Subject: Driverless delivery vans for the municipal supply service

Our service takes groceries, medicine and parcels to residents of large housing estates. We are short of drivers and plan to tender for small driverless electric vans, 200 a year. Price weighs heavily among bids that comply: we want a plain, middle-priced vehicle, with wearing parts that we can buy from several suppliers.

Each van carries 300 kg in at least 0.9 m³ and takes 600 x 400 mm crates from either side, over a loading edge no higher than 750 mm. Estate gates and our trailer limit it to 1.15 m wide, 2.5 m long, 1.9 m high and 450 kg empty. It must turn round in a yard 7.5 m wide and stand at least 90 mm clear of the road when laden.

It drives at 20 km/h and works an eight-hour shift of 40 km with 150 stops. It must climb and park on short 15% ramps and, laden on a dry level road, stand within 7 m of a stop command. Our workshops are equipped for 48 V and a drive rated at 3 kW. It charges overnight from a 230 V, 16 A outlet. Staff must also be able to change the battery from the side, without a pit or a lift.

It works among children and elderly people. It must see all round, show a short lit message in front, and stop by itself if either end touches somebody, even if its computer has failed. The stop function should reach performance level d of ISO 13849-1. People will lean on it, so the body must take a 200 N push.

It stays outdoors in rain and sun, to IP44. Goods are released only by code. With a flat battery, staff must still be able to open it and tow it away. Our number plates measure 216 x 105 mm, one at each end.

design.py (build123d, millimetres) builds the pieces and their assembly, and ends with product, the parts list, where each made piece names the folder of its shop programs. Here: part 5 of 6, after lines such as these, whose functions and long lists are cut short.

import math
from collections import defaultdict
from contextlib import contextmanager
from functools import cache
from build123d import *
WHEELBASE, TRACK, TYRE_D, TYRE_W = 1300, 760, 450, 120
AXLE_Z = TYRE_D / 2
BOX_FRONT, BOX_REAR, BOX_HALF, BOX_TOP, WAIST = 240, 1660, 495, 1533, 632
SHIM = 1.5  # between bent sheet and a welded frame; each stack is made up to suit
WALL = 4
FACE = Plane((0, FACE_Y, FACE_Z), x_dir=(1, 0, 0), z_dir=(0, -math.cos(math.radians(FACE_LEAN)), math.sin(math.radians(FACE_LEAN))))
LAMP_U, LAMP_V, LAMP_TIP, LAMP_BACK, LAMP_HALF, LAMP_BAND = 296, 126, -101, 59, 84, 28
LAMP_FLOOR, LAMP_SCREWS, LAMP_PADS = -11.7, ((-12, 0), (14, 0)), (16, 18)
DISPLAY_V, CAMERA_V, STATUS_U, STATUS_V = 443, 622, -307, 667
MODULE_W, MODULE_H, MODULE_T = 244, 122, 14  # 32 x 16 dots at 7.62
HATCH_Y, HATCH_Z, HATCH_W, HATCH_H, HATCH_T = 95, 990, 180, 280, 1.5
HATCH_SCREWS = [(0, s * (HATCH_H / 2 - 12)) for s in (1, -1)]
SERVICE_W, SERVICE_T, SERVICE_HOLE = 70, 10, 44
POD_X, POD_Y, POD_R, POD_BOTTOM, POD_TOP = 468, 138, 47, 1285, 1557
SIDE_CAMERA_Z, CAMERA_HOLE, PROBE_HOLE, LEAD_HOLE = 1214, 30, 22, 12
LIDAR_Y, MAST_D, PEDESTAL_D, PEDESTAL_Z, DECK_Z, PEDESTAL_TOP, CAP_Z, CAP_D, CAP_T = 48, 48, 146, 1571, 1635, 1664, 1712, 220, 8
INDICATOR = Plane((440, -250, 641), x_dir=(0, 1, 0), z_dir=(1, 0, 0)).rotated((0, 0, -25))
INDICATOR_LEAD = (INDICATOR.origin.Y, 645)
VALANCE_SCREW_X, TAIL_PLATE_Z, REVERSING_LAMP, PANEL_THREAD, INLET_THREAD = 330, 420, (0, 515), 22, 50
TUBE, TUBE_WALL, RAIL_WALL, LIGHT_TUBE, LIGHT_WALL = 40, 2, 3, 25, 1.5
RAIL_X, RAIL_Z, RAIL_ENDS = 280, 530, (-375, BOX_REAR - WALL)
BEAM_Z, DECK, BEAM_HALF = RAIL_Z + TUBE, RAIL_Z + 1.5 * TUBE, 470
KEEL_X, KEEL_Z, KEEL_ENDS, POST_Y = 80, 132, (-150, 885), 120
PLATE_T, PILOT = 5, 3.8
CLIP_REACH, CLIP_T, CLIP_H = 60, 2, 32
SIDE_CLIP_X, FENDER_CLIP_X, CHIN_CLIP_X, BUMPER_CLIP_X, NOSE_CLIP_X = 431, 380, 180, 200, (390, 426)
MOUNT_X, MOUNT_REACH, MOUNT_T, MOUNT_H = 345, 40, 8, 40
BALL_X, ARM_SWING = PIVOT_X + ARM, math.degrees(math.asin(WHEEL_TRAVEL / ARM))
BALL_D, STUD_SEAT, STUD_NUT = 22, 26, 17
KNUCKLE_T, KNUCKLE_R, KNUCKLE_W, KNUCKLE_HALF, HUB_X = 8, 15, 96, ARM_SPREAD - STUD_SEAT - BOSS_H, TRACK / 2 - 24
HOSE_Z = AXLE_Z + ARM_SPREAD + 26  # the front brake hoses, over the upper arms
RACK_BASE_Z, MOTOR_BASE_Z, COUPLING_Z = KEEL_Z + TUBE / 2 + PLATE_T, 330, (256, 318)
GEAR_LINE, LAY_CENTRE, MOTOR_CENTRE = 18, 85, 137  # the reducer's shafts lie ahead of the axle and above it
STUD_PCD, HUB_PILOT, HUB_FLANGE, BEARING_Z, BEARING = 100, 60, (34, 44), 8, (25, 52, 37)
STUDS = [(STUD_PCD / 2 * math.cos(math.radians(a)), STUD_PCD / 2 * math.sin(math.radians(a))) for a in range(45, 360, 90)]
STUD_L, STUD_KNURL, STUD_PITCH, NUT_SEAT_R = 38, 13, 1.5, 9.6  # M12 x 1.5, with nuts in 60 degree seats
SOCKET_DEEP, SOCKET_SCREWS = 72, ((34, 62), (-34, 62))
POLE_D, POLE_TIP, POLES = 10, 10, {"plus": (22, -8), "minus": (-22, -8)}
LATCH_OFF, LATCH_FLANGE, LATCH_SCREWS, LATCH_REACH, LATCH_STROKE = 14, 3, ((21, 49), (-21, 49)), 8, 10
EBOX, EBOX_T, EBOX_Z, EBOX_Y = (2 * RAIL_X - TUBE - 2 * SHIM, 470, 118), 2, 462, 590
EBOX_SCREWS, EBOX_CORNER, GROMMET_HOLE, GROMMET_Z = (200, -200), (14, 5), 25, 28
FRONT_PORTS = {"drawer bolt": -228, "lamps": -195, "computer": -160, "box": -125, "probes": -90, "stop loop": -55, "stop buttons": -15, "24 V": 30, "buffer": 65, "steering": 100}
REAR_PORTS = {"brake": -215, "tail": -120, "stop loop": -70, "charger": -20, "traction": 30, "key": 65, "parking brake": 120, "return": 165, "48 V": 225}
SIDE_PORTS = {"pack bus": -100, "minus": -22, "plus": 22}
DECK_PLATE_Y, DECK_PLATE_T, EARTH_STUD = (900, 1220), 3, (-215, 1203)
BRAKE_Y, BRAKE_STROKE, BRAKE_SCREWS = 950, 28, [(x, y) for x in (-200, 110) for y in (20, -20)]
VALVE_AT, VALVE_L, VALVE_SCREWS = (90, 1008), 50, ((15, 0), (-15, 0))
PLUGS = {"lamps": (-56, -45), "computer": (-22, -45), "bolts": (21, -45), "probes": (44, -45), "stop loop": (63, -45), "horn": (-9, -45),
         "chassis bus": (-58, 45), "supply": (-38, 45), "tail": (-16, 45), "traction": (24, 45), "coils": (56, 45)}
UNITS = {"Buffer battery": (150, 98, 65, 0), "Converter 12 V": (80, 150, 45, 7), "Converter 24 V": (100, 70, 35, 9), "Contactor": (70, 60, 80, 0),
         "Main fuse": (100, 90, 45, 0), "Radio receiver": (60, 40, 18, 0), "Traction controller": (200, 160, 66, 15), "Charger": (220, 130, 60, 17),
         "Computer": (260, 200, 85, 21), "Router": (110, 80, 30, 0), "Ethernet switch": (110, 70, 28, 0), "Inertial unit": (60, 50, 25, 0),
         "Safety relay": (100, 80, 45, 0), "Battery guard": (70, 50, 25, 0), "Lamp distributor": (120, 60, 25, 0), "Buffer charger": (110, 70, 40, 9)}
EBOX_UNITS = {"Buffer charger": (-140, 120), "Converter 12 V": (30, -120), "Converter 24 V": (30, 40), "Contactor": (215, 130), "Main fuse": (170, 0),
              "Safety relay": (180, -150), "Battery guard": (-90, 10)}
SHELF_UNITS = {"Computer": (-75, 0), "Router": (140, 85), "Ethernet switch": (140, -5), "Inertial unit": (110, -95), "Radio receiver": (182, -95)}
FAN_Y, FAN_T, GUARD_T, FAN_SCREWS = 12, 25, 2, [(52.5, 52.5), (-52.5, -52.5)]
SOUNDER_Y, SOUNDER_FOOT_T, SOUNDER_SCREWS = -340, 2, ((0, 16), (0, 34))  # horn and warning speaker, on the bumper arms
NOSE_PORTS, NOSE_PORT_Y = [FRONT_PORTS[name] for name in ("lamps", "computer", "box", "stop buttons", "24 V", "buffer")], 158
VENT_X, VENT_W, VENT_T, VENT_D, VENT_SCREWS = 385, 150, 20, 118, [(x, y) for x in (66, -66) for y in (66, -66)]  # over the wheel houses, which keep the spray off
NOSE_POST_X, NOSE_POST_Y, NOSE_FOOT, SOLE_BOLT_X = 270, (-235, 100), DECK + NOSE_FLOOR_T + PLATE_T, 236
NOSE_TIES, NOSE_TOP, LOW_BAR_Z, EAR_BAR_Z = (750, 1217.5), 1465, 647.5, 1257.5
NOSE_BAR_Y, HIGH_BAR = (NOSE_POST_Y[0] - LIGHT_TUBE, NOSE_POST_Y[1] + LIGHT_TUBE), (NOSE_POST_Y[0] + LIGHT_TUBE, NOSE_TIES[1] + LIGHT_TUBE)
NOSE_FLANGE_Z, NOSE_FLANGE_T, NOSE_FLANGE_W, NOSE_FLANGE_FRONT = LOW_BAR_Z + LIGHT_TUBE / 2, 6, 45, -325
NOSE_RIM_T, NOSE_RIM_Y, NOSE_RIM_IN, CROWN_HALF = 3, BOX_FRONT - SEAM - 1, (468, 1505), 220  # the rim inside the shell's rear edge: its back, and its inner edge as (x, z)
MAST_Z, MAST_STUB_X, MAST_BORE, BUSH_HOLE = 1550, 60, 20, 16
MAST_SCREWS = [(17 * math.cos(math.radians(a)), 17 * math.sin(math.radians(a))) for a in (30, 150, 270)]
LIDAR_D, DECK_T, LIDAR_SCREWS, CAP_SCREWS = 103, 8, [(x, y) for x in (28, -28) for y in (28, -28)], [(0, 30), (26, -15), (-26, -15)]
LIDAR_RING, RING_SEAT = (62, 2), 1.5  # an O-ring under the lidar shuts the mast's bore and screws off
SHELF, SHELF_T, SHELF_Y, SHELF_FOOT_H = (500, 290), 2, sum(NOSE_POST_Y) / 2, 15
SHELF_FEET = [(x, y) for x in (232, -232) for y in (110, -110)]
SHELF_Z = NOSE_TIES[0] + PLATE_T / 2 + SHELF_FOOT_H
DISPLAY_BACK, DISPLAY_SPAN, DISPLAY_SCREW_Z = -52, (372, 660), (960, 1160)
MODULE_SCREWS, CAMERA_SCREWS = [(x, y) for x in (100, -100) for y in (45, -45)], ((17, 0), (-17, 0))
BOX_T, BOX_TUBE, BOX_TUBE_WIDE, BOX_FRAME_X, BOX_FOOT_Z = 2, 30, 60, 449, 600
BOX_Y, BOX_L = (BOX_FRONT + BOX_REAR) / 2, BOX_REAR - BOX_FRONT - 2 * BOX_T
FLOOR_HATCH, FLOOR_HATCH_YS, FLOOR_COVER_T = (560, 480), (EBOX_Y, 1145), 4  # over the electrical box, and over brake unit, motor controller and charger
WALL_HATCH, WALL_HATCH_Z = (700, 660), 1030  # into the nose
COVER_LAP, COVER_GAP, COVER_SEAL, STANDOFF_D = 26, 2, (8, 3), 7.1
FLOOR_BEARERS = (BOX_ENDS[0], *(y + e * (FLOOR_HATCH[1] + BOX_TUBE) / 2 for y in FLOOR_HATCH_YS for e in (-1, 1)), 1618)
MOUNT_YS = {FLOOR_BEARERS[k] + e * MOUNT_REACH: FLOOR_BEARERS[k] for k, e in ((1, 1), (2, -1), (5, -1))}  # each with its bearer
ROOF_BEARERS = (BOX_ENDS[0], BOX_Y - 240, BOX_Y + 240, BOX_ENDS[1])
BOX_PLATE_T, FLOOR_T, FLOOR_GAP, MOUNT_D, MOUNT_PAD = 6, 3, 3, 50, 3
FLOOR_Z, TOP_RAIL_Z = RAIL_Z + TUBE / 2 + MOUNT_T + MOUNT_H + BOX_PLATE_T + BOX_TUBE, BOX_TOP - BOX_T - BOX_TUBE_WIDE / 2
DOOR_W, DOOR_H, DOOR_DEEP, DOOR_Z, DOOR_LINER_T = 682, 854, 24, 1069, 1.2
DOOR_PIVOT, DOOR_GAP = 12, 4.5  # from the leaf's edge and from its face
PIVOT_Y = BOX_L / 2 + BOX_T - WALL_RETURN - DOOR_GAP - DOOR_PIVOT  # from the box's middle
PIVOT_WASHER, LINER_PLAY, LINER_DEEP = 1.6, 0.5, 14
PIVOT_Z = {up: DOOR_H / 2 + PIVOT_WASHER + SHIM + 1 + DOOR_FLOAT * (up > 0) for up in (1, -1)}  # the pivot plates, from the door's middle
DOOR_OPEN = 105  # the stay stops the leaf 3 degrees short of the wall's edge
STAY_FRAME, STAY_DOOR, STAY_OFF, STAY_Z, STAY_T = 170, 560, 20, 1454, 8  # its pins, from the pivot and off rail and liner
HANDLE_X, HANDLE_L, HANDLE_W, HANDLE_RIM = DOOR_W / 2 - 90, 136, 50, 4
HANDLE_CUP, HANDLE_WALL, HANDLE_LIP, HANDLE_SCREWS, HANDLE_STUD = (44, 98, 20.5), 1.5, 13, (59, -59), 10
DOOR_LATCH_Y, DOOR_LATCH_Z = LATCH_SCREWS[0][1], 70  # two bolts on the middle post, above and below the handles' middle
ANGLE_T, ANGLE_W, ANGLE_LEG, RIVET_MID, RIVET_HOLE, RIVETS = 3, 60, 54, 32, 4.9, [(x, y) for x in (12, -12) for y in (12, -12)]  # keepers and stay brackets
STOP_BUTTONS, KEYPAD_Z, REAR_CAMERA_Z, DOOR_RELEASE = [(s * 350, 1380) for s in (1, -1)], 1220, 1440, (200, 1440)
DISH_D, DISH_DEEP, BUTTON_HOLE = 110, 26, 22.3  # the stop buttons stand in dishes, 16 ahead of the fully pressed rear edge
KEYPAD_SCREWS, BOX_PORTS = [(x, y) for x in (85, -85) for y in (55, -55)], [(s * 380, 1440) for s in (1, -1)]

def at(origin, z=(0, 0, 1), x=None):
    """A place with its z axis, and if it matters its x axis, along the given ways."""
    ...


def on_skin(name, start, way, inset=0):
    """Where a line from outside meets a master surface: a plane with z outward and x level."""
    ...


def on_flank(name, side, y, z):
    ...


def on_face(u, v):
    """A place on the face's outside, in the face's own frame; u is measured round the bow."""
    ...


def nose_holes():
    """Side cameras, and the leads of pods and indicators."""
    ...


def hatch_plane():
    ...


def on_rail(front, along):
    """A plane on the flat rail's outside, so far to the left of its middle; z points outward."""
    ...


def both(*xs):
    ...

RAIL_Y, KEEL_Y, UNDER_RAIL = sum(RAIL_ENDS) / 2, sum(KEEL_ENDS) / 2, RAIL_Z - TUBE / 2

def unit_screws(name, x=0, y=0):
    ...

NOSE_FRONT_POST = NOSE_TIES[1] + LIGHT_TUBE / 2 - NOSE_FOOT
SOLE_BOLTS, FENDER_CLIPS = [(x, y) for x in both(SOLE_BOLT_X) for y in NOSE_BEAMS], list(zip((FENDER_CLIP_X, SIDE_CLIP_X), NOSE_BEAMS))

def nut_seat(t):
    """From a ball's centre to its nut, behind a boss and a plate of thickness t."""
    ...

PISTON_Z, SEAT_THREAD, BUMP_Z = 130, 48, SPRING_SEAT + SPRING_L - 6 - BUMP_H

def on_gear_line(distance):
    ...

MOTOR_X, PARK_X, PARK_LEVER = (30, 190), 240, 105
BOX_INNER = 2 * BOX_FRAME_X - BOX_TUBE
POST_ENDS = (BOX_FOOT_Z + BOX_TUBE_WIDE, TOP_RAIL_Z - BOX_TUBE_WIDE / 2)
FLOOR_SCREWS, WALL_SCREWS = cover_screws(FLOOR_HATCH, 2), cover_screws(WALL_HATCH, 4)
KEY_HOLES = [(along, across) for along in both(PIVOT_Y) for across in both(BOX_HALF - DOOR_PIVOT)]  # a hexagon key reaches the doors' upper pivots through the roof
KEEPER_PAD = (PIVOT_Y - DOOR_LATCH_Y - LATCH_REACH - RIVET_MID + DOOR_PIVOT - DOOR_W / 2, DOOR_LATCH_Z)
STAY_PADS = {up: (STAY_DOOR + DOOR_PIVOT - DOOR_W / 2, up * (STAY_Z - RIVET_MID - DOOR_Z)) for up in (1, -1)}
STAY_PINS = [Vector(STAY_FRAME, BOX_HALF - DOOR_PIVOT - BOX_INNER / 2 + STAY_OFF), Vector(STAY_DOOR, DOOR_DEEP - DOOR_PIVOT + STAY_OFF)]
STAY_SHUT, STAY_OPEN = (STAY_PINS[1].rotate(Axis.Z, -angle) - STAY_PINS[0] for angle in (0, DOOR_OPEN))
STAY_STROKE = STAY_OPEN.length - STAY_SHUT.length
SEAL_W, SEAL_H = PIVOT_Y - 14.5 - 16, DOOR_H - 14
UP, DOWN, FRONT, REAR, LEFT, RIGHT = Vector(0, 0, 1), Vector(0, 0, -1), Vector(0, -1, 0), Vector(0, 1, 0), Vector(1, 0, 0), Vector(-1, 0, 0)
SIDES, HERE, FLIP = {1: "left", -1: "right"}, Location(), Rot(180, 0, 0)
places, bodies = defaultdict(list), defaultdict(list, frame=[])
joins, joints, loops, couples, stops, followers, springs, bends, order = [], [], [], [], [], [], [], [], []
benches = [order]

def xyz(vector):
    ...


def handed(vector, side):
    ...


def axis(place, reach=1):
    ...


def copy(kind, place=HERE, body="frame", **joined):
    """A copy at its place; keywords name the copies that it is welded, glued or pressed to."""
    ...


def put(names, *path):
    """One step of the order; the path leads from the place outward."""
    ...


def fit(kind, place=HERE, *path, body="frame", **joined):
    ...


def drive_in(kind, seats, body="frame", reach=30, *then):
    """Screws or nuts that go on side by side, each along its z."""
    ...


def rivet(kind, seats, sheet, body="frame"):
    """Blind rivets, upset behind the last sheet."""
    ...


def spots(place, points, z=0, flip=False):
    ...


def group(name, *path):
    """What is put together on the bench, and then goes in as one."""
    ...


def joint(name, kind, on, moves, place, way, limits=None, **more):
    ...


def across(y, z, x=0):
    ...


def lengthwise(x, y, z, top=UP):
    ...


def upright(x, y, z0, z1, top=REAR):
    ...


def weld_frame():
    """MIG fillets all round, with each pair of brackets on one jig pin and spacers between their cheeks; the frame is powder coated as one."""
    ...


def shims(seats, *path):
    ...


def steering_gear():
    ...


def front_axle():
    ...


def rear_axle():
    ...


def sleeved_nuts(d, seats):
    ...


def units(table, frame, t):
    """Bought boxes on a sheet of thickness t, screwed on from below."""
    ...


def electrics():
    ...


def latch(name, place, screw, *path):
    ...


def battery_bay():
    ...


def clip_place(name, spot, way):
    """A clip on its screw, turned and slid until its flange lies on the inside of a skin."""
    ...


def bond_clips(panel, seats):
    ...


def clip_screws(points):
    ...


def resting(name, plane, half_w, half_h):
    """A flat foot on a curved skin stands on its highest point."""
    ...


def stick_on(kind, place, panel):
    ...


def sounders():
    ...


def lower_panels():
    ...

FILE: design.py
def nose_frame():
    (front, rear), top = NOSE_POST_Y, NOSE_TOP + LIGHT_TUBE
    with group("nose frame", UP * 100):
        front_post, rear_post, top_tie = {}, {}, {}
        for s in SIDES:
            inward = RIGHT * 100
            if s == -1:
                ties = [fit("Nose front tie", across(front, z), inward, weld=front_post[1]) for z in NOSE_TIES]
            front_post[s] = fit("Nose front post", upright(s * NOSE_POST_X, front, NOSE_FOOT, NOSE_FOOT + NOSE_FRONT_POST, LEFT * s), *([inward] if s == -1 else []), weld=ties if s == -1 else [])
            side_ties = [fit("Nose side tie", lengthwise(s * NOSE_POST_X, SHELF_Y, z), REAR * 100, weld=front_post[s]) for z in NOSE_TIES]
            top_tie[s] = side_ties[1]
            rear_post[s] = fit("Nose rear post", upright(s * NOSE_POST_X, rear, NOSE_FOOT, NOSE_TOP), REAR * 100, weld=side_ties)
            fit("Nose sole", at((0, 0, NOSE_FOOT - (s > 0) * PLATE_T), UP * s, LEFT * s), DOWN * 50, weld=[front_post[s], rear_post[s]])
            for x, y in SHELF_FEET:
                if x * s > 0:
                    fit("Shelf tab", at((x, SHELF_Y + y, NOSE_TIES[0] - PLATE_T / 2), UP, LEFT * s), LEFT * -s * 50, weld=side_ties[0])
        for z in (LOW_BAR_Z, EAR_BAR_Z):
            fit("Nose ear bar", across(NOSE_BAR_Y[1], z), REAR * 50, weld=rear_post.values())
        fit("Nose front bar", across(NOSE_BAR_Y[0], LOW_BAR_Z), FRONT * 50, weld=front_post.values())
        fit("Nose front bar", across(*HIGH_BAR) * FLIP, UP * 50, weld=top_tie.values())
        bar = fit("Nose top bar", across(rear, top - LIGHT_TUBE / 2), UP * 50, weld=rear_post.values())
        stubs = [fit("Mast stub", upright(x, rear, top, MAST_Z - PLATE_T), UP * 50, weld=bar) for x in both(MAST_STUB_X)]
        mast_plate = fit("Mast plate", Pos(0, LIDAR_Y, MAST_Z - PLATE_T), UP * 50, weld=stubs)
    fit("Cable bush", at((0, LIDAR_Y, MAST_Z - PLATE_T), DOWN), DOWN * 15, snap=mast_plate)
    drive_in("Bolt M8x60", spots(HERE, SOLE_BOLTS, NOSE_FOOT), reach=70)
    sleeved_nuts(8, spots(HERE, SOLE_BOLTS, DECK - TUBE_WALL, True))
    shelf = Pos(0, SHELF_Y, SHELF_Z)
    drive_in("Shelf buffer", spots(shelf, SHELF_FEET, -SHELF_FOOT_H))
    with group("shelf", UP * 30, REAR * 500):
        fit("Shelf", shelf)
        units(SHELF_UNITS, shelf, SHELF_T)
        fan = shelf * Pos(*SHELF_UNITS["Computer"], SHELF_T + UNITS["Computer"][2]) * Pos(0, FAN_Y)
        fit("Fan", fan, UP * 50)
        fit("Fan guard", fan * Pos(0, 0, FAN_T), UP * 50)
        drive_in("Cap screw M4x35", spots(fan, FAN_SCREWS, FAN_T + GUARD_T), reach=40)
    drive_in("Lock nut M6", spots(shelf, SHELF_FEET, SHELF_T))
    with group("display", FRONT * 200):
        fit("Display tray", FACE.location)
        for kind, u, v, points in [("Display module", u, DISPLAY_V, MODULE_SCREWS) for u in both(MODULE_W / 2)] + [("Front camera", 0, CAMERA_V, CAMERA_SCREWS)]:
            seat = FACE.location * Pos(u, v, DISPLAY_BACK)
            fit(kind, seat, axis(seat, 50))
            drive_in("Button screw M4x10", spots(seat, points, -SHELF_T, True))
    for s in SIDES:
        seats = [at((s * (NOSE_POST_X + LIGHT_TUBE / 2), front, z), LEFT * s) for z in DISPLAY_SCREW_Z]
        shims(seats, REAR * 100)
        drive_in("Tapping screw 4.8x16", [seat * Pos(0, 0, SHIM + SHELF_T) for seat in seats])


def nose():
    points = [(x, NOSE_BAR_Y[1], EAR_BAR_Z + LIGHT_TUBE / 2) for x in both(NOSE_CLIP_X[1])]
    hung = [(x, HIGH_BAR[0], HIGH_BAR[1] - LIGHT_TUBE / 2 - CLIP_T) for x in both(NOSE_CLIP_X[0])]
    face = FACE.location
    with group("nose", FRONT * 900):
        shell = fit("Nose shell")
        carrier = fit("Face carrier", face, axis(face, -60), glue=shell)
        panel = fit("Face panel", face, axis(face, 60), glue=carrier)
        for s in SIDES:
            seat = face * on_face(s * LAMP_U, LAMP_V) * Rot(0, 0, 90 - 90 * s)
            with group(f"{SIDES[s]} lamp", axis(seat, -40)):
                housing = fit("Lamp housing", seat)
                stick_on("Lamp diffuser", seat * Pos(0, 0, -1), housing)
                fit("Lamp board", seat * Pos(0, 0, LAMP_FLOOR - 1.6), axis(seat, -30))
                drive_in("Tapping screw 2.9x9.5", spots(seat, LAMP_SCREWS, LAMP_FLOOR - 1.6, True))
            joins.append([housing, carrier, "glue"])
        stick_on("Status lamp", face * on_face(STATUS_U, STATUS_V), panel)
        for s, side in SIDES.items():
            out, name = LEFT * s, side.capitalize()
            pod = fit(f"{name} pod", Pos(s * POD_X, POD_Y, POD_TOP), (out + UP * 0.3) * 100, glue=shell)
            stick_on("Antenna", at((s * POD_X, POD_Y, POD_TOP), UP, out), pod)
            seat = at(handed(INDICATOR.origin, s), handed(INDICATOR.z_dir, s), handed(INDICATOR.x_dir, s) * s)
            stick_on(f"{name} indicator bezel", seat, shell)
            stick_on("Indicator lamp" if s > 0 else "Right indicator lamp", seat, shell)
            stick_on(f"{name} indicator lens", seat, shell)
            stick_on("Side camera", resting("nose", on_flank("nose", s, POD_Y, SIDE_CAMERA_Z), 26, 26), shell)
        seat = hatch_plane().offset(-WALL - 0.15).location
        backing = fit("Service panel", seat * Pos(0, 0, -SERVICE_T), axis(seat, -50), glue=shell)
        stick_on("Service socket", seat, backing)
        seat = hatch_plane().offset(0.02).location
        fit("Hatch lid", seat, axis(seat, 50))
        drive_in("Tapping screw 4.2x16", spots(seat, HATCH_SCREWS, HATCH_T))
        bond_clips(shell, [clip_place("nose", p, LEFT * math.copysign(1, p[0])) for p in points + hung])
        rims = [fit("Nose rim", at((0, NOSE_RIM_Y - NOSE_RIM_T * (s < 0), 0), FRONT * s, LEFT * s), REAR * 50, glue=shell) for s in SIDES]
        for s, rim in zip(SIDES, rims):
            fit("Nose flange", at((0, 0, NOSE_FLANGE_Z + NOSE_FLANGE_T * (s < 0)), UP * s, LEFT * s), RIGHT * s * 30, glue=[shell, rim])
    clip_screws(points)
    drive_in("Tapping screw 4.8x16", [at(p, DOWN) for p in hung], reach=20)
    drive_in("Tapping screw 4.8x16", [Pos(u, y, NOSE_FLANGE_Z + NOSE_FLANGE_T) for x, y in zip(NOSE_CLIP_X, NOSE_BAR_Y) for u in both(x)], reach=20)
    foot, deck = Pos(0, LIDAR_Y, MAST_Z), Pos(0, LIDAR_Y, DECK_Z)
    fit("Mast seal", Pos(0, LIDAR_Y, on_skin("nose", (0, LIDAR_Y, 1700), (0, 0, -1)).origin.Z - 1.5), UP * 30, glue=shell)
    with group("mast", UP * 100):
        fit("Mast", foot)
        fit("Pedestal", Pos(0, LIDAR_Y, PEDESTAL_Z), UP * 100)
        drive_in("Cap screw M5x16", spots(deck, MAST_SCREWS, -RING_SEAT))
        fit("Lidar seal", deck * Pos(0, 0, -RING_SEAT / 2), UP * 50)
        put([copy("Lidar housing", deck), copy("Lidar rotor", deck, "lidar rotor")], UP * 100)
        drive_in("Button screw M4x16", spots(deck, LIDAR_SCREWS, -DECK_T, True))
        fit("Sun cap", Pos(0, LIDAR_Y, CAP_Z), UP * 30)
        drive_in("Button screw M4x16", spots(Pos(0, LIDAR_Y, CAP_Z), CAP_SCREWS, CAP_T))
    drive_in("Cap screw M5x16", spots(foot, MAST_SCREWS, -PLATE_T, True))
    fit("Crown plate", HERE, REAR * 50, glue=[shell, *rims])
    joint("lidar", "hinge", "frame", "lidar rotor", deck.position, UP)


def stay_pin(place, body, *then):
    """The stay turns on the shoulder of a screw in its bracket."""
    fit("Pivot screw", place, axis(place, -30), Plane(place).x_dir * -80, *then, body=body)
    drive_in("Lock nut M6", [place * Pos(0, 0, ANGLE_T)], body, 15)


def door(s, e, pivots, rail):
    """s: the side; e: -1 for the front leaf, 1 for the rear one."""
    name, out, turn = f"{SIDES[s]} {'front' if e < 0 else 'rear'} door", LEFT * s, UP * (s * e)
    hinge = Vector(s * (BOX_HALF - DOOR_PIVOT), BOX_Y + e * PIVOT_Y, DOOR_Z)
    frame = at((s * BOX_HALF, hinge.Y - e * (DOOR_W / 2 - DOOR_PIVOT), DOOR_Z), -out, FRONT * e)
    lining = frame * Pos(0, 0, DOOR_DEEP) * FLIP
    up = round(Plane(lining).y_dir.Z)
    nose = Vector(s * (BOX_INNER / 2 - LATCH_OFF), BOX_Y + e * DOOR_LATCH_Y, DOOR_Z + up * DOOR_LATCH_Z)
    root, tip = (Vector(hinge.X, hinge.Y, STAY_Z) + FRONT * e * pin.X - out * pin.Y for pin in STAY_PINS)
    on_frame, on_leaf, pads = at(root + UP * STAY_T, UP, out), at(tip, DOWN, out), spots(lining, (KEEPER_PAD, STAY_PADS[up]))
    for way, ear in pivots.items():
        fit("Pivot bush", at(hinge + Vector(way) * PIVOT_Z[way[2]], -Vector(way)), Vector(way) * -20, press=ear)
    fit("Stay bracket", on_frame, out * -50)
    rivet("Rivet 4.8x10", spots(on_frame * at((STAY_OFF - ANGLE_T, 0, RIVET_MID), RIGHT), RIVETS), rail)
    with group(name, out * 150):
        leaf = fit("Door", frame, body=name)
        for way in (UP, DOWN):
            fit("Clinch nut", at(hinge + way * (DOOR_H / 2 - BOX_T), -way), way * -20, body=name, press=leaf)
        fit("Door handle", frame * Pos(HANDLE_X, 0, 0) * FLIP, out * 30, body=name)
        drive_in("Lock nut M5", spots(frame, [(HANDLE_X, y) for y in HANDLE_SCREWS], BOX_T), name)
        with group(f"{name} liner", out * -50):
            liner = fit("Door liner", lining, body=name)
            doublers = [fit("Liner doubler", pad * Pos(0, 0, DOOR_LINER_T), out * 30, body=name, glue=liner) for pad in pads]
        benches[-1].append({"put": [copy("Liner adhesive", lining, name, glue=[leaf, liner])], "in_place": "poured"})
        keeper = fit("Door keeper", at(nose + REAR * e * LATCH_REACH, REAR * e, out), out * -50, body=name)
        fit("Stay bracket", on_leaf, out * -50, body=name)
        for pad, doubler in zip(pads, doublers):
            rivet("Rivet 4.8x12", spots(pad, RIVETS, -ANGLE_T, True), doubler, name)
        stay = put([copy("Stay tube", at(root, UP, tip - root), f"{name} stay"), copy("Stay rod", at(root, UP, tip - root), f"{name} stay rod")], out * -50)
        stay_pin(on_leaf, name)
    for way in (UP, DOWN):
        fit("Washer M6", at(hinge + way * (DOOR_H / 2), way), out * 30, body=name)
        fit("Pivot shim", at(hinge + way * (DOOR_H / 2 + PIVOT_WASHER), way), out * 30, body=name)
        fit("Long pivot screw", at(hinge + way * (DOOR_H / 2 + PIVOT_WASHER), -way), way * 25, body=name)
    stay_pin(on_frame, "frame", UP * 200)
    _, bolt = latch(f"{name} bolt", at(nose, FRONT * e, -out), "Tapping screw 4.8x16", FRONT * e * 20, out * -60)
    joint(name, "hinge", "frame", name, hinge, turn, [0, DOOR_OPEN], after={f"{name} bolt": LATCH_STROKE}, holds_by=[bolt, keeper])
    joint(f"{name} stay pin", "hinge", "frame", f"{name} stay", root, turn, [0, math.ceil(STAY_SHUT.get_angle(STAY_OPEN))])
    joint(f"{name} stay", "slide", f"{name} stay", f"{name} stay rod", root, (tip - root).normalized(), [0, round(STAY_STROKE, 2)])
    loops.append({"between": [f"{name} stay rod", name], "at": xyz(tip), "axis": xyz(UP)})
    stops.append({"joint": name, "at": DOOR_OPEN, "between": stay})


def standoffs(sheet, seat, screws, t):
    put([copy(f"Standoff M4x{t + COVER_GAP}", spot, press=sheet) for spot in spots(seat, screws)], axis(seat, -20))


def service_cover(kind, sheet, seat, screws, t, cover_t):
    """The seat lies on the far face of a sheet of thickness t."""
    fit(f"{kind} seal", seat * Pos(0, 0, t), axis(seat, 30), glue=sheet)
    fit(kind, seat * Pos(0, 0, t + COVER_GAP), axis(seat, 30))
    drive_in("Button screw M4x8", spots(seat, screws, t + COVER_GAP + cover_t))


def cargo_box():
    mounts = [(x, y) for x in both(MOUNT_X) for y in MOUNT_YS]
    post_ys = (BOX_Y - (BOX_L - BOX_TUBE_WIDE) / 2, BOX_Y, BOX_Y + (BOX_L - BOX_TUBE_WIDE) / 2)
    hatches, wall_hatch = [Pos(0, y, FLOOR_Z) for y in FLOOR_HATCH_YS], at((0, BOX_FRONT, WALL_HATCH_Z), REAR, RIGHT)
    foot_z, sill_z, back = FLOOR_Z - BOX_TUBE - BOX_PLATE_T, BOX_FOOT_Z + BOX_TUBE_WIDE / 2, at((0, BOX_REAR, 0), REAR, RIGHT)
    drive_in("Box buffer", spots(HERE, mounts, foot_z - MOUNT_H))
    with group("cargo box", REAR * 5, UP * 100):
        sill, rail, posts, pivots = {1: fit("Box sill", lengthwise(BOX_FRAME_X, BOX_Y, sill_z))}, {}, {}, defaultdict(dict)
        bearer = {y: fit("Box bearer", across(y, FLOOR_Z - BOX_TUBE / 2), RIGHT * 100, weld=sill[1]) for y in FLOOR_BEARERS}
        sill[-1] = fit("Box sill", lengthwise(-BOX_FRAME_X, BOX_Y, sill_z), RIGHT * 100, weld=bearer.values())
        for x, y in mounts:
            fit("Box foot", Pos(x, y, foot_z) * Rot(0, 0, 0 if MOUNT_YS[y] > y else 180), DOWN * 50, weld=bearer[MOUNT_YS[y]])
        for s in SIDES:
            posts[s] = [fit("Box latch post" if y == BOX_Y else "Box post", upright(s * BOX_FRAME_X, y, *POST_ENDS, REAR * s), UP * 100, weld=sill[s]) for y in post_ys]
            rail[s] = fit("Box top rail", at((s * BOX_FRAME_X, BOX_Y, TOP_RAIL_Z), UP, REAR * s), UP * 100, weld=posts[s])
            for e in (-1, 1):
                for way, tube in (((0, 0, -1), sill[s]), ((0, 0, 1), rail[s])):
                    seat = at((s * (BOX_HALF - DOOR_PIVOT), BOX_Y + e * PIVOT_Y, DOOR_Z + way[2] * PIVOT_Z[way[2]]), way, LEFT * s)
                    pivots[s, e][way] = fit("Door pivot plate", seat, LEFT * s * 50, weld=tube)
        bows = [fit("Box bearer", across(y, BOX_TOP - BOX_T - BOX_TUBE / 2), UP * 100, weld=rail.values()) for y in ROOF_BEARERS]
        drive_in("Box spacer", spots(HERE, mounts, foot_z - MOUNT_H + MOUNT_PAD), reach=-40)
        drive_in("Bolt M10x25", spots(HERE, mounts, foot_z + BOX_PLATE_T))
        with group("floor", UP * 10, FRONT * 1500):
            floor = fit("Cargo floor", Pos(0, BOX_Y, FLOOR_Z), glue=bearer.values())
            for seat in hatches:
                standoffs(floor, seat, FLOOR_SCREWS, FLOOR_T)
        with group("front wall", FRONT * 100):
            front = fit("Front wall", at((0, BOX_FRONT, 0), REAR, RIGHT), glue=[posts[1][0], posts[-1][0], bows[0]])
            standoffs(front, wall_hatch, WALL_SCREWS, BOX_T)
            stick_on("Nose seal", at((0, BOX_FRONT, 0), FRONT, LEFT), front)
        for seat in hatches:
            service_cover("Floor cover", floor, seat, FLOOR_SCREWS, FLOOR_T, FLOOR_COVER_T)
        service_cover("Wall cover", front, wall_hatch, WALL_SCREWS, BOX_T, BOX_T)
        for x, z in BOX_PORTS:
            fit("Grommet", at((x, BOX_FRONT, z), FRONT), FRONT * 10, snap=front)
        rear = fit("Rear wall", at((0, BOX_REAR, 0), FRONT, LEFT), REAR * 100, glue=[posts[1][-1], posts[-1][-1], bows[-1]])
        benches[-1].append({"put": [copy("Floor sealant", Pos(0, BOX_Y, FLOOR_Z), glue=[floor, front, rear, *sill.values()])], "in_place": "poured"})
        fit("Keypad", back * Pos(0, KEYPAD_Z), REAR * 50)
        drive_in("Button screw M4x10", spots(back * Pos(0, KEYPAD_Z), KEYPAD_SCREWS, -BOX_T, True))
        for seat in spots(back, STOP_BUTTONS, -DISH_DEEP):
            stick_on("Button dish", seat * Pos(0, 0, DISH_DEEP), rear)
            fit("Stop button", seat, REAR * 50)
            fit("Stop button contacts", seat, FRONT * 50)
        stick_on("Side camera", back * Pos(0, REAR_CAMERA_Z), rear)
        seat = back * Pos(-DOOR_RELEASE[0], DOOR_RELEASE[1])
        fit("Release lock", seat, REAR * 60)
        drive_in("Panel nut", spots(seat, [(0, 0)], -BOX_T, True), reach=50)
        for (s, e), ears in pivots.items():
            seat = at((s * (BOX_FRAME_X + BOX_TUBE / 2), BOX_Y + e * (16 + SEAL_W / 2), DOOR_Z), LEFT * s, REAR)
            fit("Door seal", seat, LEFT * s * 60, glue=[sill[s], rail[s]])
            door(s, e, ears, rail[s])
        roof = fit("Roof", at((0, BOX_Y, BOX_TOP), DOWN, REAR), UP * 100, glue=[*rail.values(), *bows])
        rivet("Roof plug", [Pos(x, BOX_Y + y, BOX_TOP) for y, x in KEY_HOLES], roof)
    drive_in("Bolt M10x25", spots(HERE, mounts, RAIL_Z + TUBE / 2, True), reach=500)


# ======================================================================== cables and brake hoses
# Cables are tied to the tubes every 150 and beside each plug; the ties and plugs aren't drawn
cables = []
BLACK, ORANGE, BLUE, EARTH, BRAID = "black rubber", "#d8601a plastic", "#2a5caa plastic", "#8fb31d plastic", "stainless steel"


def cable(d, finish, *corners):
    """Straight runs, with bends of four diameters where there is room. A corner is a point on the frame, or (body, point)."""
    held = [(corner[0], Vector(corner[1])) if isinstance(corner, tuple) and isinstance(corner[0], str) else ("frame", Vector(corner)) for corner in corners]
    runs = [b - a for (_, a), (_, b) in zip(held, held[1:])]
    room = [run.length / (1 if k in (0, len(runs) - 1) else 2) - 0.5 for k, run in enumerate(runs)]
    points = [(*held[0], runs[0])]
    for k, (body, corner) in enumerate(held[1:-1]):
        before, after = runs[k].normalized(), runs[k + 1].normalized()
        lead = min(max(4 * d * math.tan(math.radians(before.get_angle(after)) / 2), d), *room[k:k + 2])
        points += [(body, corner - before * lead, before), (body, corner + after * lead, after)]
    points.append((*held[-1], runs[-1]))
    cables.append({"d": d, "finish": finish, "through": [[body, [round(v, 1) for v in point], xyz(way.normalized())] for body, point, way in points]})


def socket(name, along=0):
    """A point on a bought box's socket."""
    _, d, h, _ = UNITS[name]
    return (places[name][0] * Pos(along, 12 - d / 2, h + 6)).position


def plug(name, along=0):
    return (places["Controller board"][0] * Pos(PLUGS[name][0] + along, PLUGS[name][1], 1.6)).position


def rise(point, z):
    """A lead that leaves a socket upward."""
    return [point, Vector(point.X, point.Y, z)]


def drop(point, z):
    return rise(point, z)[::-1]


def tail(kind, k, depth, reach=40, x=0, y=0):
    """A lead that leaves the back of a lamp or sensor."""
    return [(places[kind][k] * Pos(x, y, -z)).position for z in (depth, depth + reach)]


def tail_of_latch(k, along, reach):
    """A lead or pull cable that leaves a latch's cover."""
    return [(places["Latch"][k] * Pos(x, 0, along)).position for x in (LATCH_OFF, LATCH_OFF + reach)]


def front_port(name, y):
    return [(FRONT_PORTS[name], EBOX_Y - EBOX[1] / 2 + 25, RAIL_Z), (FRONT_PORTS[name], y, RAIL_Z)]


def rear_port(name, y):
    return [(REAR_PORTS[name], EBOX_Y + EBOX[1] / 2 - 25, RAIL_Z), (REAR_PORTS[name], y, RAIL_Z)]


def wire_power():
    feed, fuse_x = EBOX_Z + GROMMET_Z, EBOX_UNITS["Main fuse"][0] + UNITS["Main fuse"][0] / 2
    for pole, spot in POLES.items():  # single cores of 50 mm2, from the pack to the motor controller and back
        start, bend = tail("Battery socket", 0, -SOCKET_DEEP, -60, *spot)
        cable(13, ORANGE, start, bend, (bend.X, EBOX_Y + SIDE_PORTS[pole], feed), (fuse_x, EBOX_Y + SIDE_PORTS[pole], feed))
    cable(13, ORANGE, (200, 635, feed), (200, 690, feed))
    cable(13, ORANGE, (REAR_PORTS["48 V"], 750, RAIL_Z), (REAR_PORTS["48 V"], 1040, RAIL_Z))
    x = REAR_PORTS["return"]
    cable(13, ORANGE, (x, 635, feed), (x, 675, feed), (x, 775, RAIL_Z), (x, 855, RAIL_Z), (190, 920, 520), (190, 1040, 520))
    y = EBOX_Y + SIDE_PORTS["pack bus"]
    cable(5, BLACK, *tail("Battery socket", 0, -SOCKET_DEEP, -22, -22, 20), (394, y, feed), (225, y, feed), (225, y, 566), *drop(plug("traction", 5), 566))
    cable(4, BLACK, *tail("Isolator switch", 0, 30, 30), (310, 1590, 330), (310, 1540, 503), (310, 915, 503), (400, 840, 380), (400, 620, 360), (400, 520, 407), *tail("Battery socket", 0, -SOCKET_DEEP, -28, 22, 20)[::-1])
    cable(6, ORANGE, *rise(socket("Main fuse", -12), 545), *drop(socket("Converter 24 V", 20), 545))
    cable(6, ORANGE, *rise(socket("Main fuse", 4), 556), *drop(socket("Converter 12 V", 18), 556))
    cable(8, ORANGE, *rise(socket("Main fuse", -26), 566), (-20, 720, 566), (-20, 780, RAIL_Z), (-20, 905, RAIL_Z), (-20, 935, 560), (-20, 1055, 560))
    cable(8, BLACK, *tail("Charge socket", 0, 45, 30), (-180, 1585, 380), (-180, 1585, 572), (-180, 1290, 572), (-180, 1240, 545), (-180, 1185, 545))
    x, y = EARTH_STUD
    cable(3, EARTH, *tail("Charge socket", 0, 45, 20, 0, 10), (-200, 1595, 390), (-200, 1595, 572), (-200, 1300, 572), (x, y + 55, UNDER_RAIL + 2.1), (x, y + 17, UNDER_RAIL + 2.1))
    cable(7, BLACK, *rise(socket("Converter 12 V", -18), 570), *drop(socket("Buffer charger", 16), 570))
    cable(7, BLACK, *rise(socket("Buffer charger"), 562), *drop(socket("Battery guard", -4), 562))
    x = FRONT_PORTS["buffer"]
    cable(7, BLACK, *rise(socket("Buffer charger", 30), 536), (x, 560, 536), *front_port("buffer", NOSE_PORT_Y), (x, NOSE_PORT_Y, 710), *drop(socket("Buffer battery"), 710))
    cable(7, BLACK, *rise(socket("Battery guard", -11), 530), *drop(plug("supply"), 530))
    for x in (105, 125, 145):
        cable(9, ORANGE, (x, 1200, 535), (x, 1305, 535), (x, 1305, 420), ("axle", (x, 1260, 342)), ("axle", (x, 1195.8, 342)))
    cable(6, BLACK, (75, 1200, 535), (75, 1300, 535), (75, 1300, 430), ("axle", (100, 1170, 410)), ("axle", (100, 1170, 355.3)))
    cable(9, ORANGE, *rise(socket("Main fuse", 24), 552), (100, 460, 545), (100, 400, RAIL_Z), (100, 250, RAIL_Z), (0, 190, 470), (0, -128, 470), (0, -128, MOTOR_BASE_Z + 76))
    cable(8, BLACK, *rise(socket("Converter 24 V"), 540), *front_port("24 V", NOSE_PORT_Y), (30, NOSE_PORT_Y, 945), *drop(socket("Computer", 70), 945))

def wire_chassis():
    cable(4, BLACK, *rise(plug("chassis bus", -3), 552), (-219, 760, 552), (-219, 800, RAIL_Z), (-219, 900, RAIL_Z), (-219, 900, 577), (-219, 938, 577))
    cable(7, BLACK, *rise(socket("Battery guard", -18), 560), (-211, 760, 560), (-211, 800, RAIL_Z), (-211, 900, RAIL_Z), (-211, 900, 577), (-211, 938, 577))
    x = FRONT_PORTS["steering"] + 7
    cable(4, BLACK, *rise(plug("chassis bus", 4), 545), (x, 560, 545), (x, 420, RAIL_Z), (x, 246, RAIL_Z), (8, 186, 470), (8, -128, 470), (8, -128, MOTOR_BASE_Z + 76))
    cable(6, BLACK, *rise(plug("traction"), 548), (-40, 640, 548), (30, 740, 548), *rear_port("traction", 897), (30, 905, 572), (30, 990, 572), (55, 1015, 560), (55, 1040, 560))
    cable(4, BLACK, *rise(plug("coils", -4), 574), *drop(socket("Contactor"), 574))
    cable(5, BLACK, *rise(plug("coils", 4), 555), (100, 760, 555), *rear_port("parking brake", 875), (REAR_PORTS["parking brake"], 875, 470), (215, 1290, 470), (215, 1290, 400), ("axle", (215, 1170, 390)), ("axle", (215, 1170, 333.3)))
    cable(4, BLACK, *rise(plug("bolts", -6), 545), *front_port("drawer bolt", 240), (-240, 240, 470), (-365, 250, 470), *tail_of_latch(0, 24, 56)[::-1])
    cable(4, BLACK, *tail_of_latch(0, 10, 76), *tail_of_latch(1, 10, 76)[::-1])
    for k, s in enumerate(SIDES):
        x = REAR_PORTS["tail"] + 4 * s
        cable(6, BLACK, *rise(plug("tail", 4 * s), 552), (x, 760, 552), (x, 800, RAIL_Z), (x, 875, RAIL_Z), (x, 875, 490), (x, 1545, 490), *([(x + 90, 1550, 465)] if s > 0 else []), *tail("Tail lamp", k, 20, 45, -4)[::-1])
    cable(5, BLACK, *tail("Tail lamp", 1, 20, 35, 4), *tail("Probe", 3, 24, 35, 4)[::-1])
    x = REAR_PORTS["tail"]
    cable(4, BLACK, *rise(plug("tail", 9), 558), (x, 760, 558), (x, 800, RAIL_Z + 6), (x, 884, RAIL_Z + 6), (x, 884, 497), (x, 1530, 497), *tail("Reversing lamp", 0, 20, 45)[::-1])
    x = FRONT_PORTS["probes"] + 6
    cable(4, BLACK, *rise(plug("horn"), RAIL_Z), (x, 380, RAIL_Z), (x, 272, RAIL_Z), (-19, 192, 485), (-19, -230, 485), (KEEL_X, SOUNDER_Y + 50, 295), (KEEL_X, SOUNDER_Y + SOUNDER_FOOT_T, 295))
    cable(4, BLACK, *tail("Probe", 1, 24, 22, 0, -7), (-KEEL_X, SOUNDER_Y + 50, 400), (-KEEL_X, SOUNDER_Y + 50, 300), (-KEEL_X, SOUNDER_Y + SOUNDER_FOOT_T, 300))
    cable(5, BLACK, *tail("Probe", 3, 24, 35, -4), *tail("Probe", 2, 24, 35, 4)[::-1])
    cable(5, BLACK, *rise(plug("probes"), RAIL_Z), *front_port("probes", 270), (-25, 190, 485), (-25, -290, 485), *tail("Probe", 1, 24, 50, 0, 5)[::-1])
    cable(4, BLACK, *tail("Probe", 1, 24, 35, 5, -3), *tail("Probe", 0, 24, 35, -5, -3)[::-1])
    for s, chin, corner, side in ((1, 0, 4, 5), (-1, 1, 6, 7)):
        cable(4, BLACK, *tail("Probe", chin, 24, 35, 5 * s, -3), (s * 335, -320, 470), (s * 335, -235, 500), *tail("Probe", corner, 24, 45, -4 * s)[::-1])
        cable(4, BLACK, *tail("Probe", corner, 24, 25, 4 * s), (s * 410, -150, 543), (s * 410, 420, 543), *tail("Probe", side, 24, 50)[::-1])
    valve_x, valve_y = VALVE_AT
    cable(5, BRAID, (150, BRAKE_Y + 26, 542), (150, valve_y, 542), (valve_x + VALVE_L / 2, valve_y, 542))
    for s in SIDES:  # braided brake hoses: the front ones cross the kingpin's axis over the upper ball joint and keep their length at any lock; the rear ones have slack at the axle
        knuckle, arm, x, inlet = f"{SIDES[s]} knuckle", f"{SIDES[s]} upper arm", 80 + 3 * s, s * (HUB_X - 22)
        cable(5, BRAID, (x, BRAKE_Y - 26, 542), (x, 892, 542), (x, 892, 446), (x, 300, 446), (s * 42, 200, 446), (s * 42, 70, 446), (s * 115, 70, 446), (s * 115, 70, HOSE_Z), (arm, (s * 220, 70, HOSE_Z)),
              *((knuckle, point) for point in ((s * BALL_X, 0, HOSE_Z), (s * BALL_X, -55, HOSE_Z), (s * 310, -88, 290), (s * 310, -88, AXLE_Z), (inlet, -88, AXLE_Z))))
        cable(5, BRAID, (valve_x - VALVE_L / 2, valve_y + 4 * s, 542), (12 + 4 * s, valve_y + 4 * s, 542), (12 + 4 * s, 1250, 542), (s * 90 - 35, 1340, 470), (s * 90 - 35, 1345, 340),
              ("axle", (s * 90 - 35, 1262, 285)), ("axle", (s * 295, 1262, 270)), ("axle", (s * 295, WHEELBASE - 88, AXLE_Z)), ("axle", (inlet, WHEELBASE - 88, AXLE_Z)))


def wire_safety():
    def relay(along, z):
        return rise(socket("Safety relay", along), z)

    cable(5, BLACK, *relay(-30, 548), *drop(plug("stop loop"), 548))
    cable(4, BLACK, *relay(-16, 564), (-55, 430, 564), *front_port("stop loop", 250), (-40, 200, 495), (-40, -320, 495), (0, -320, 195), (0, on_rail(True, 0).offset(3).origin.Y, 195))
    cable(4, BLACK, *relay(-2, 575), (-60, 740, 575), *rear_port("stop loop", 875), (-70, 875, 490), (-70, 1585, 490), (0, 1585, 217), (0, on_rail(False, 0).offset(3).origin.Y, 217))
    x, z = BOX_PORTS[0]
    cable(4, BLACK, *relay(-23, 556), (-15, 425, 556), *front_port("stop buttons", NOSE_PORT_Y), (-15, NOSE_PORT_Y, 662), (x - 7, 188, 662), (x - 7, 188, z), (x - 7, 330, z),
          (STOP_BUTTONS[0][0], 420, 1490), (STOP_BUTTONS[0][0], 1500, 1490), *tail("Stop button contacts", 1, 47, 45, 0, 9)[::-1])
    cable(4, BLACK, *tail("Stop button contacts", 1, 47, 25, 0, -9), *tail("Stop button contacts", 0, 47, 25, 0, -9)[::-1])
    x = FRONT_PORTS["steering"] - 7
    cable(3, BLACK, *relay(-9, 540), (x, 395, RAIL_Z), (x, 252, RAIL_Z), (-8, 194, 470), (-8, -128, 470), (-8, -128, MOTOR_BASE_Z + 76))
    x = REAR_PORTS["brake"]
    cable(3, BLACK, *relay(5, 578), (x, 750, 578), (x, 800, RAIL_Z + 6), (x, 893, RAIL_Z + 6), (x, 893, 582), (x, 938, 582))
    x = REAR_PORTS["key"] + 3
    cable(3, BLACK, *relay(12, 572), (x, 760, 572), (x, 800, RAIL_Z), (x, 875, RAIL_Z), (x, 875, 490), (x, 1560, 490), (-330, 1575, 360), *tail("Charge socket", 0, 45, 20, 0, -12)[::-1])
    x = REAR_PORTS["key"] - 3
    cable(5, BLACK, *rise(socket("Battery guard", 4), 540), (x, 760, 540), (x, 800, RAIL_Z), (x, 875, RAIL_Z), (x, 875, 490), (x, 1570, 490), (320, 1585, 380), *tail("Key switch", 0, 30, 35)[::-1])
    for along, end, z in ((10, socket("Converter 12 V"), 540), (15, socket("Safety relay", 19), 536), (20, socket("Converter 24 V", -20), 524)):
        cable(3, BLACK, *rise(socket("Battery guard", along), z), *drop(end, z))


def pull_cables():
    """Sheathed wires from the release locks: to the parking brake's lever, the drawer's two bolts and the four doors' bolts."""
    y, z = on_gear_line(MOTOR_CENTRE)
    lever = Vector(PARK_X - 10, WHEELBASE + y + 5, AXLE_Z + z + PARK_LEVER)
    cable(5, BLACK, *tail("Release lock", 0, 45), (248, 1520, 400), (248, 1320, 420), ("axle", lever + REAR * 60), ("axle", lever))
    for k, x in enumerate((-310, -318)):
        start, bend = tail_of_latch(k, 60, 89)
        cable(4, BLACK, *tail("Release lock", 1, 45, 40, 8 * k - 4), (x, 1530, bend.Z), (x, bend.Y + 70, bend.Z), bend, start)
    for k, (s, e) in enumerate(((1, -1), (1, 1), (-1, -1), (-1, 1)), 2):
        start, bend = tail_of_latch(k, 60, 16)
        z = 1490 - 3 * e
        cable(4, BLACK, start, bend, (bend.X, bend.Y, z), (bend.X, 1550, z), *tail("Release lock", 2, 45, 45, -4 * s, -4 * e)[::-1])


def wire_nose():
    def switch(port, z):
        return drop(socket("Ethernet switch", 9 * port - 31), z)

    def hole(k, reach):
        return nose_holes()[k][0].offset(reach).origin

    cable(7, BLACK, *rise(plug("computer"), RAIL_Z), *front_port("computer", NOSE_PORT_Y), (-160, NOSE_PORT_Y, 930), *drop(socket("Computer", -78), 930))
    cable(6, BLUE, *rise(socket("Computer", 82), 895), *switch(0, 895))
    cable(6, BLUE, *rise(socket("Router", 32), 850), *switch(7, 850))
    cable(4, BLACK, *rise(socket("Computer", 25), 905), *drop(socket("Ethernet switch", -26.5) + FRONT * 5, 905))
    cable(4, BLACK, *rise(socket("Computer", -10), 910), *drop(socket("Router", -20), 910))
    cable(4, BLACK, *rise(socket("Computer", 55), 915), *drop(socket("Inertial unit", -14), 915))
    cable(4, BLACK, *rise(socket("Computer", 40), 935), *drop(socket("Radio receiver"), 935))
    cable(3, BLACK, *rise(socket("Computer", -30), 872), (socket("Computer", -30).X, SHELF_Y + FAN_Y - 60, 872))
    cable(7, BLUE, (0, LIDAR_Y, DECK_Z + 6), (0, LIDAR_Y, 1420), (245, 95, 1380), (245, 95, 725), (185, 95, 725), (185, 95, 900), *switch(6, 900))  # with a drip loop behind the shelf
    cable(6, BLUE, *tail("Front camera", 0, 10, 130), *switch(1, 1000))
    cable(6, BLACK, *rise(socket("Computer", -55), 960), *tail("Display module", 1, 10, 70, -8)[::-1])
    cable(6, BLACK, *tail("Display module", 1, 10, 40, 8), *tail("Display module", 0, 10, 40)[::-1])
    cable(3, BLACK, *rise(socket("Computer", 10), 880), (330, -80, 880), (VENT_X, -80, 635), (VENT_X, -62, 635))
    cable(7, BLACK, *rise(plug("lamps"), RAIL_Z), *front_port("lamps", NOSE_PORT_Y), (-195, NOSE_PORT_Y, 680), *drop(socket("Lamp distributor"), 680))
    cable(3, BLACK, *rise(socket("Lamp distributor", -12), 690), (-250, -300, 720), (-315, -310, 900), *tail("Status lamp", 0, 14, 30)[::-1])
    cable(6, BLUE, *tail("Service socket", 0, 30, 60), (300, 40, HATCH_Z + 50), *switch(2, HATCH_Z + 50))
    for k, s in enumerate(SIDES):
        cable(4, BLACK, *rise(socket("Lamp distributor", 22 * s), 675), (s * 200, -280, 675), *tail("Lamp board", k, 0, 45, *LAMP_PADS)[::-1])
        cable(3, BLACK, *rise(socket("Lamp distributor", 32 * s), INDICATOR_LEAD[1]), (s * 300, -180, INDICATOR_LEAD[1]), hole(3 * k + 2, -50), hole(3 * k + 2, 0))
        cable(6, BLUE, *tail("Side camera", k, 34, 60), (s * 232, 152, 1200), (s * 232, 152, 960 + 12 * k), *switch(5 - k, 960 + 12 * k))
        foot, lead = (places["Antenna"][k] * Pos(22, 0, -12)).position, hole(3 * k + 1, 11)
        cable(3, BLACK, foot, foot + DOWN * 8, (lead.X, lead.Y, foot.Z - 30), lead, hole(3 * k + 1, -60), (s * 215, 152, 1420), (s * 215, 152, 990), *drop(socket("Inertial unit", 12 - 10 * k), 990))


def wire_box():
    (x, z), top = BOX_PORTS[0], 1476
    start, bend = tail_of_latch(2, 8, 32)
    cable(8, BLACK, *rise(plug("bolts", 4), RAIL_Z), *front_port("box", NOSE_PORT_Y), (-125, NOSE_PORT_Y, 650), (x, 180, 650), (x, 180, z), (x, 320, z), (bend.X, 400, top), (bend.X, bend.Y, top), bend, start)
    for front, s in zip((2, 4), SIDES):
        cable(6, BLACK, *tail_of_latch(front, 24, 30), *tail_of_latch(front + 1, 24, 30)[::-1])
        start, bend = tail_of_latch(front + 1, 8, 26)
        cable(6, BLACK, start, bend, (bend.X, bend.Y, top), (bend.X, 1616, top), (s * 60, 1616, top), (s * 60, 1616, KEYPAD_Z), *tail("Keypad", 0, 14, 30, -5 * s)[::-1])
    cable(6, BLUE, *tail("Side camera", 2, 34, 35), (-340, 1590, z), (-340, 1500, 1490), (-340, 420, 1490), (-x, 320, z), (-x, 190, z), (-245, 165, z - 40), (-245, 165, 1010), *drop(socket("Ethernet switch", -4), 1010))


def wire_up():
    wire_power()
    wire_chassis()
    wire_safety()
    pull_cables()
    wire_nose()
    wire_box()


def lay_out():
    weld_frame()
    electrics()
    steering_gear()
    front_axle()
    rear_axle()
    battery_bay()
    sounders()
    lower_panels()
    nose_frame()
    nose()
    cargo_box()
    wire_up()


# ======================================================================== what each piece is
def made(material, finish, *names):
    return {name: {"folder": name.lower().replace(" ", "_"), "material": material, "finish": finish} for name in names}


def bought(title, finish, material, grams, threads=None, **more):
    """A unit as sold; grams names its pieces."""
    return {name: {"bought": title, "finish": finish, "material": material, "grams": weight, **({"threads": threads[name]} if name in (threads or {}) else {}), **more} for name, weight in grams.items()}


PITCH = {4: 0.7, 5: 0.8, 6: 1, 8: 1.25, 10: 1.5, 12: 1.75, 16: 2, 22: 1.5, SEAT_THREAD: 1.5, INLET_THREAD: 1.5}


def thread(d, z0, z1, points=((0, 0),), plane=Plane.XY, male=False, pitch=None):
    return [{"male": male, "d": d, "pitch": pitch or PITCH[d], "from": xyz(plane.from_local_coords((x, y, z0))), "to": xyz(plane.from_local_coords((x, y, z1)))} for x, y in points]


def hub_studs(s):
    return thread(12, HUB_FLANGE[0] + STUD_L, HUB_FLANGE[1], STUDS, Plane((s * HUB_X, 0, 0), x_dir=(0, 1, 0), z_dir=(s, 0, 0)), True, STUD_PITCH)


def stud_thread(t):
    return thread(12, nut_seat(t) + STUD_NUT, nut_seat(t) - 1, male=True)


def box_unit(name, title, grams):
    threads = thread(5, 0, 12, unit_screws(name)) + (thread(4, UNITS[name][2], UNITS[name][2] - 12, [(x, y + FAN_Y) for x, y in FAN_SCREWS]) if name == "Computer" else [])
    return bought(title, "dark grey paint" if UNITS[name][3] else "black plastic", "aluminium" if UNITS[name][3] else "ABS", {name: grams}, {name: threads})
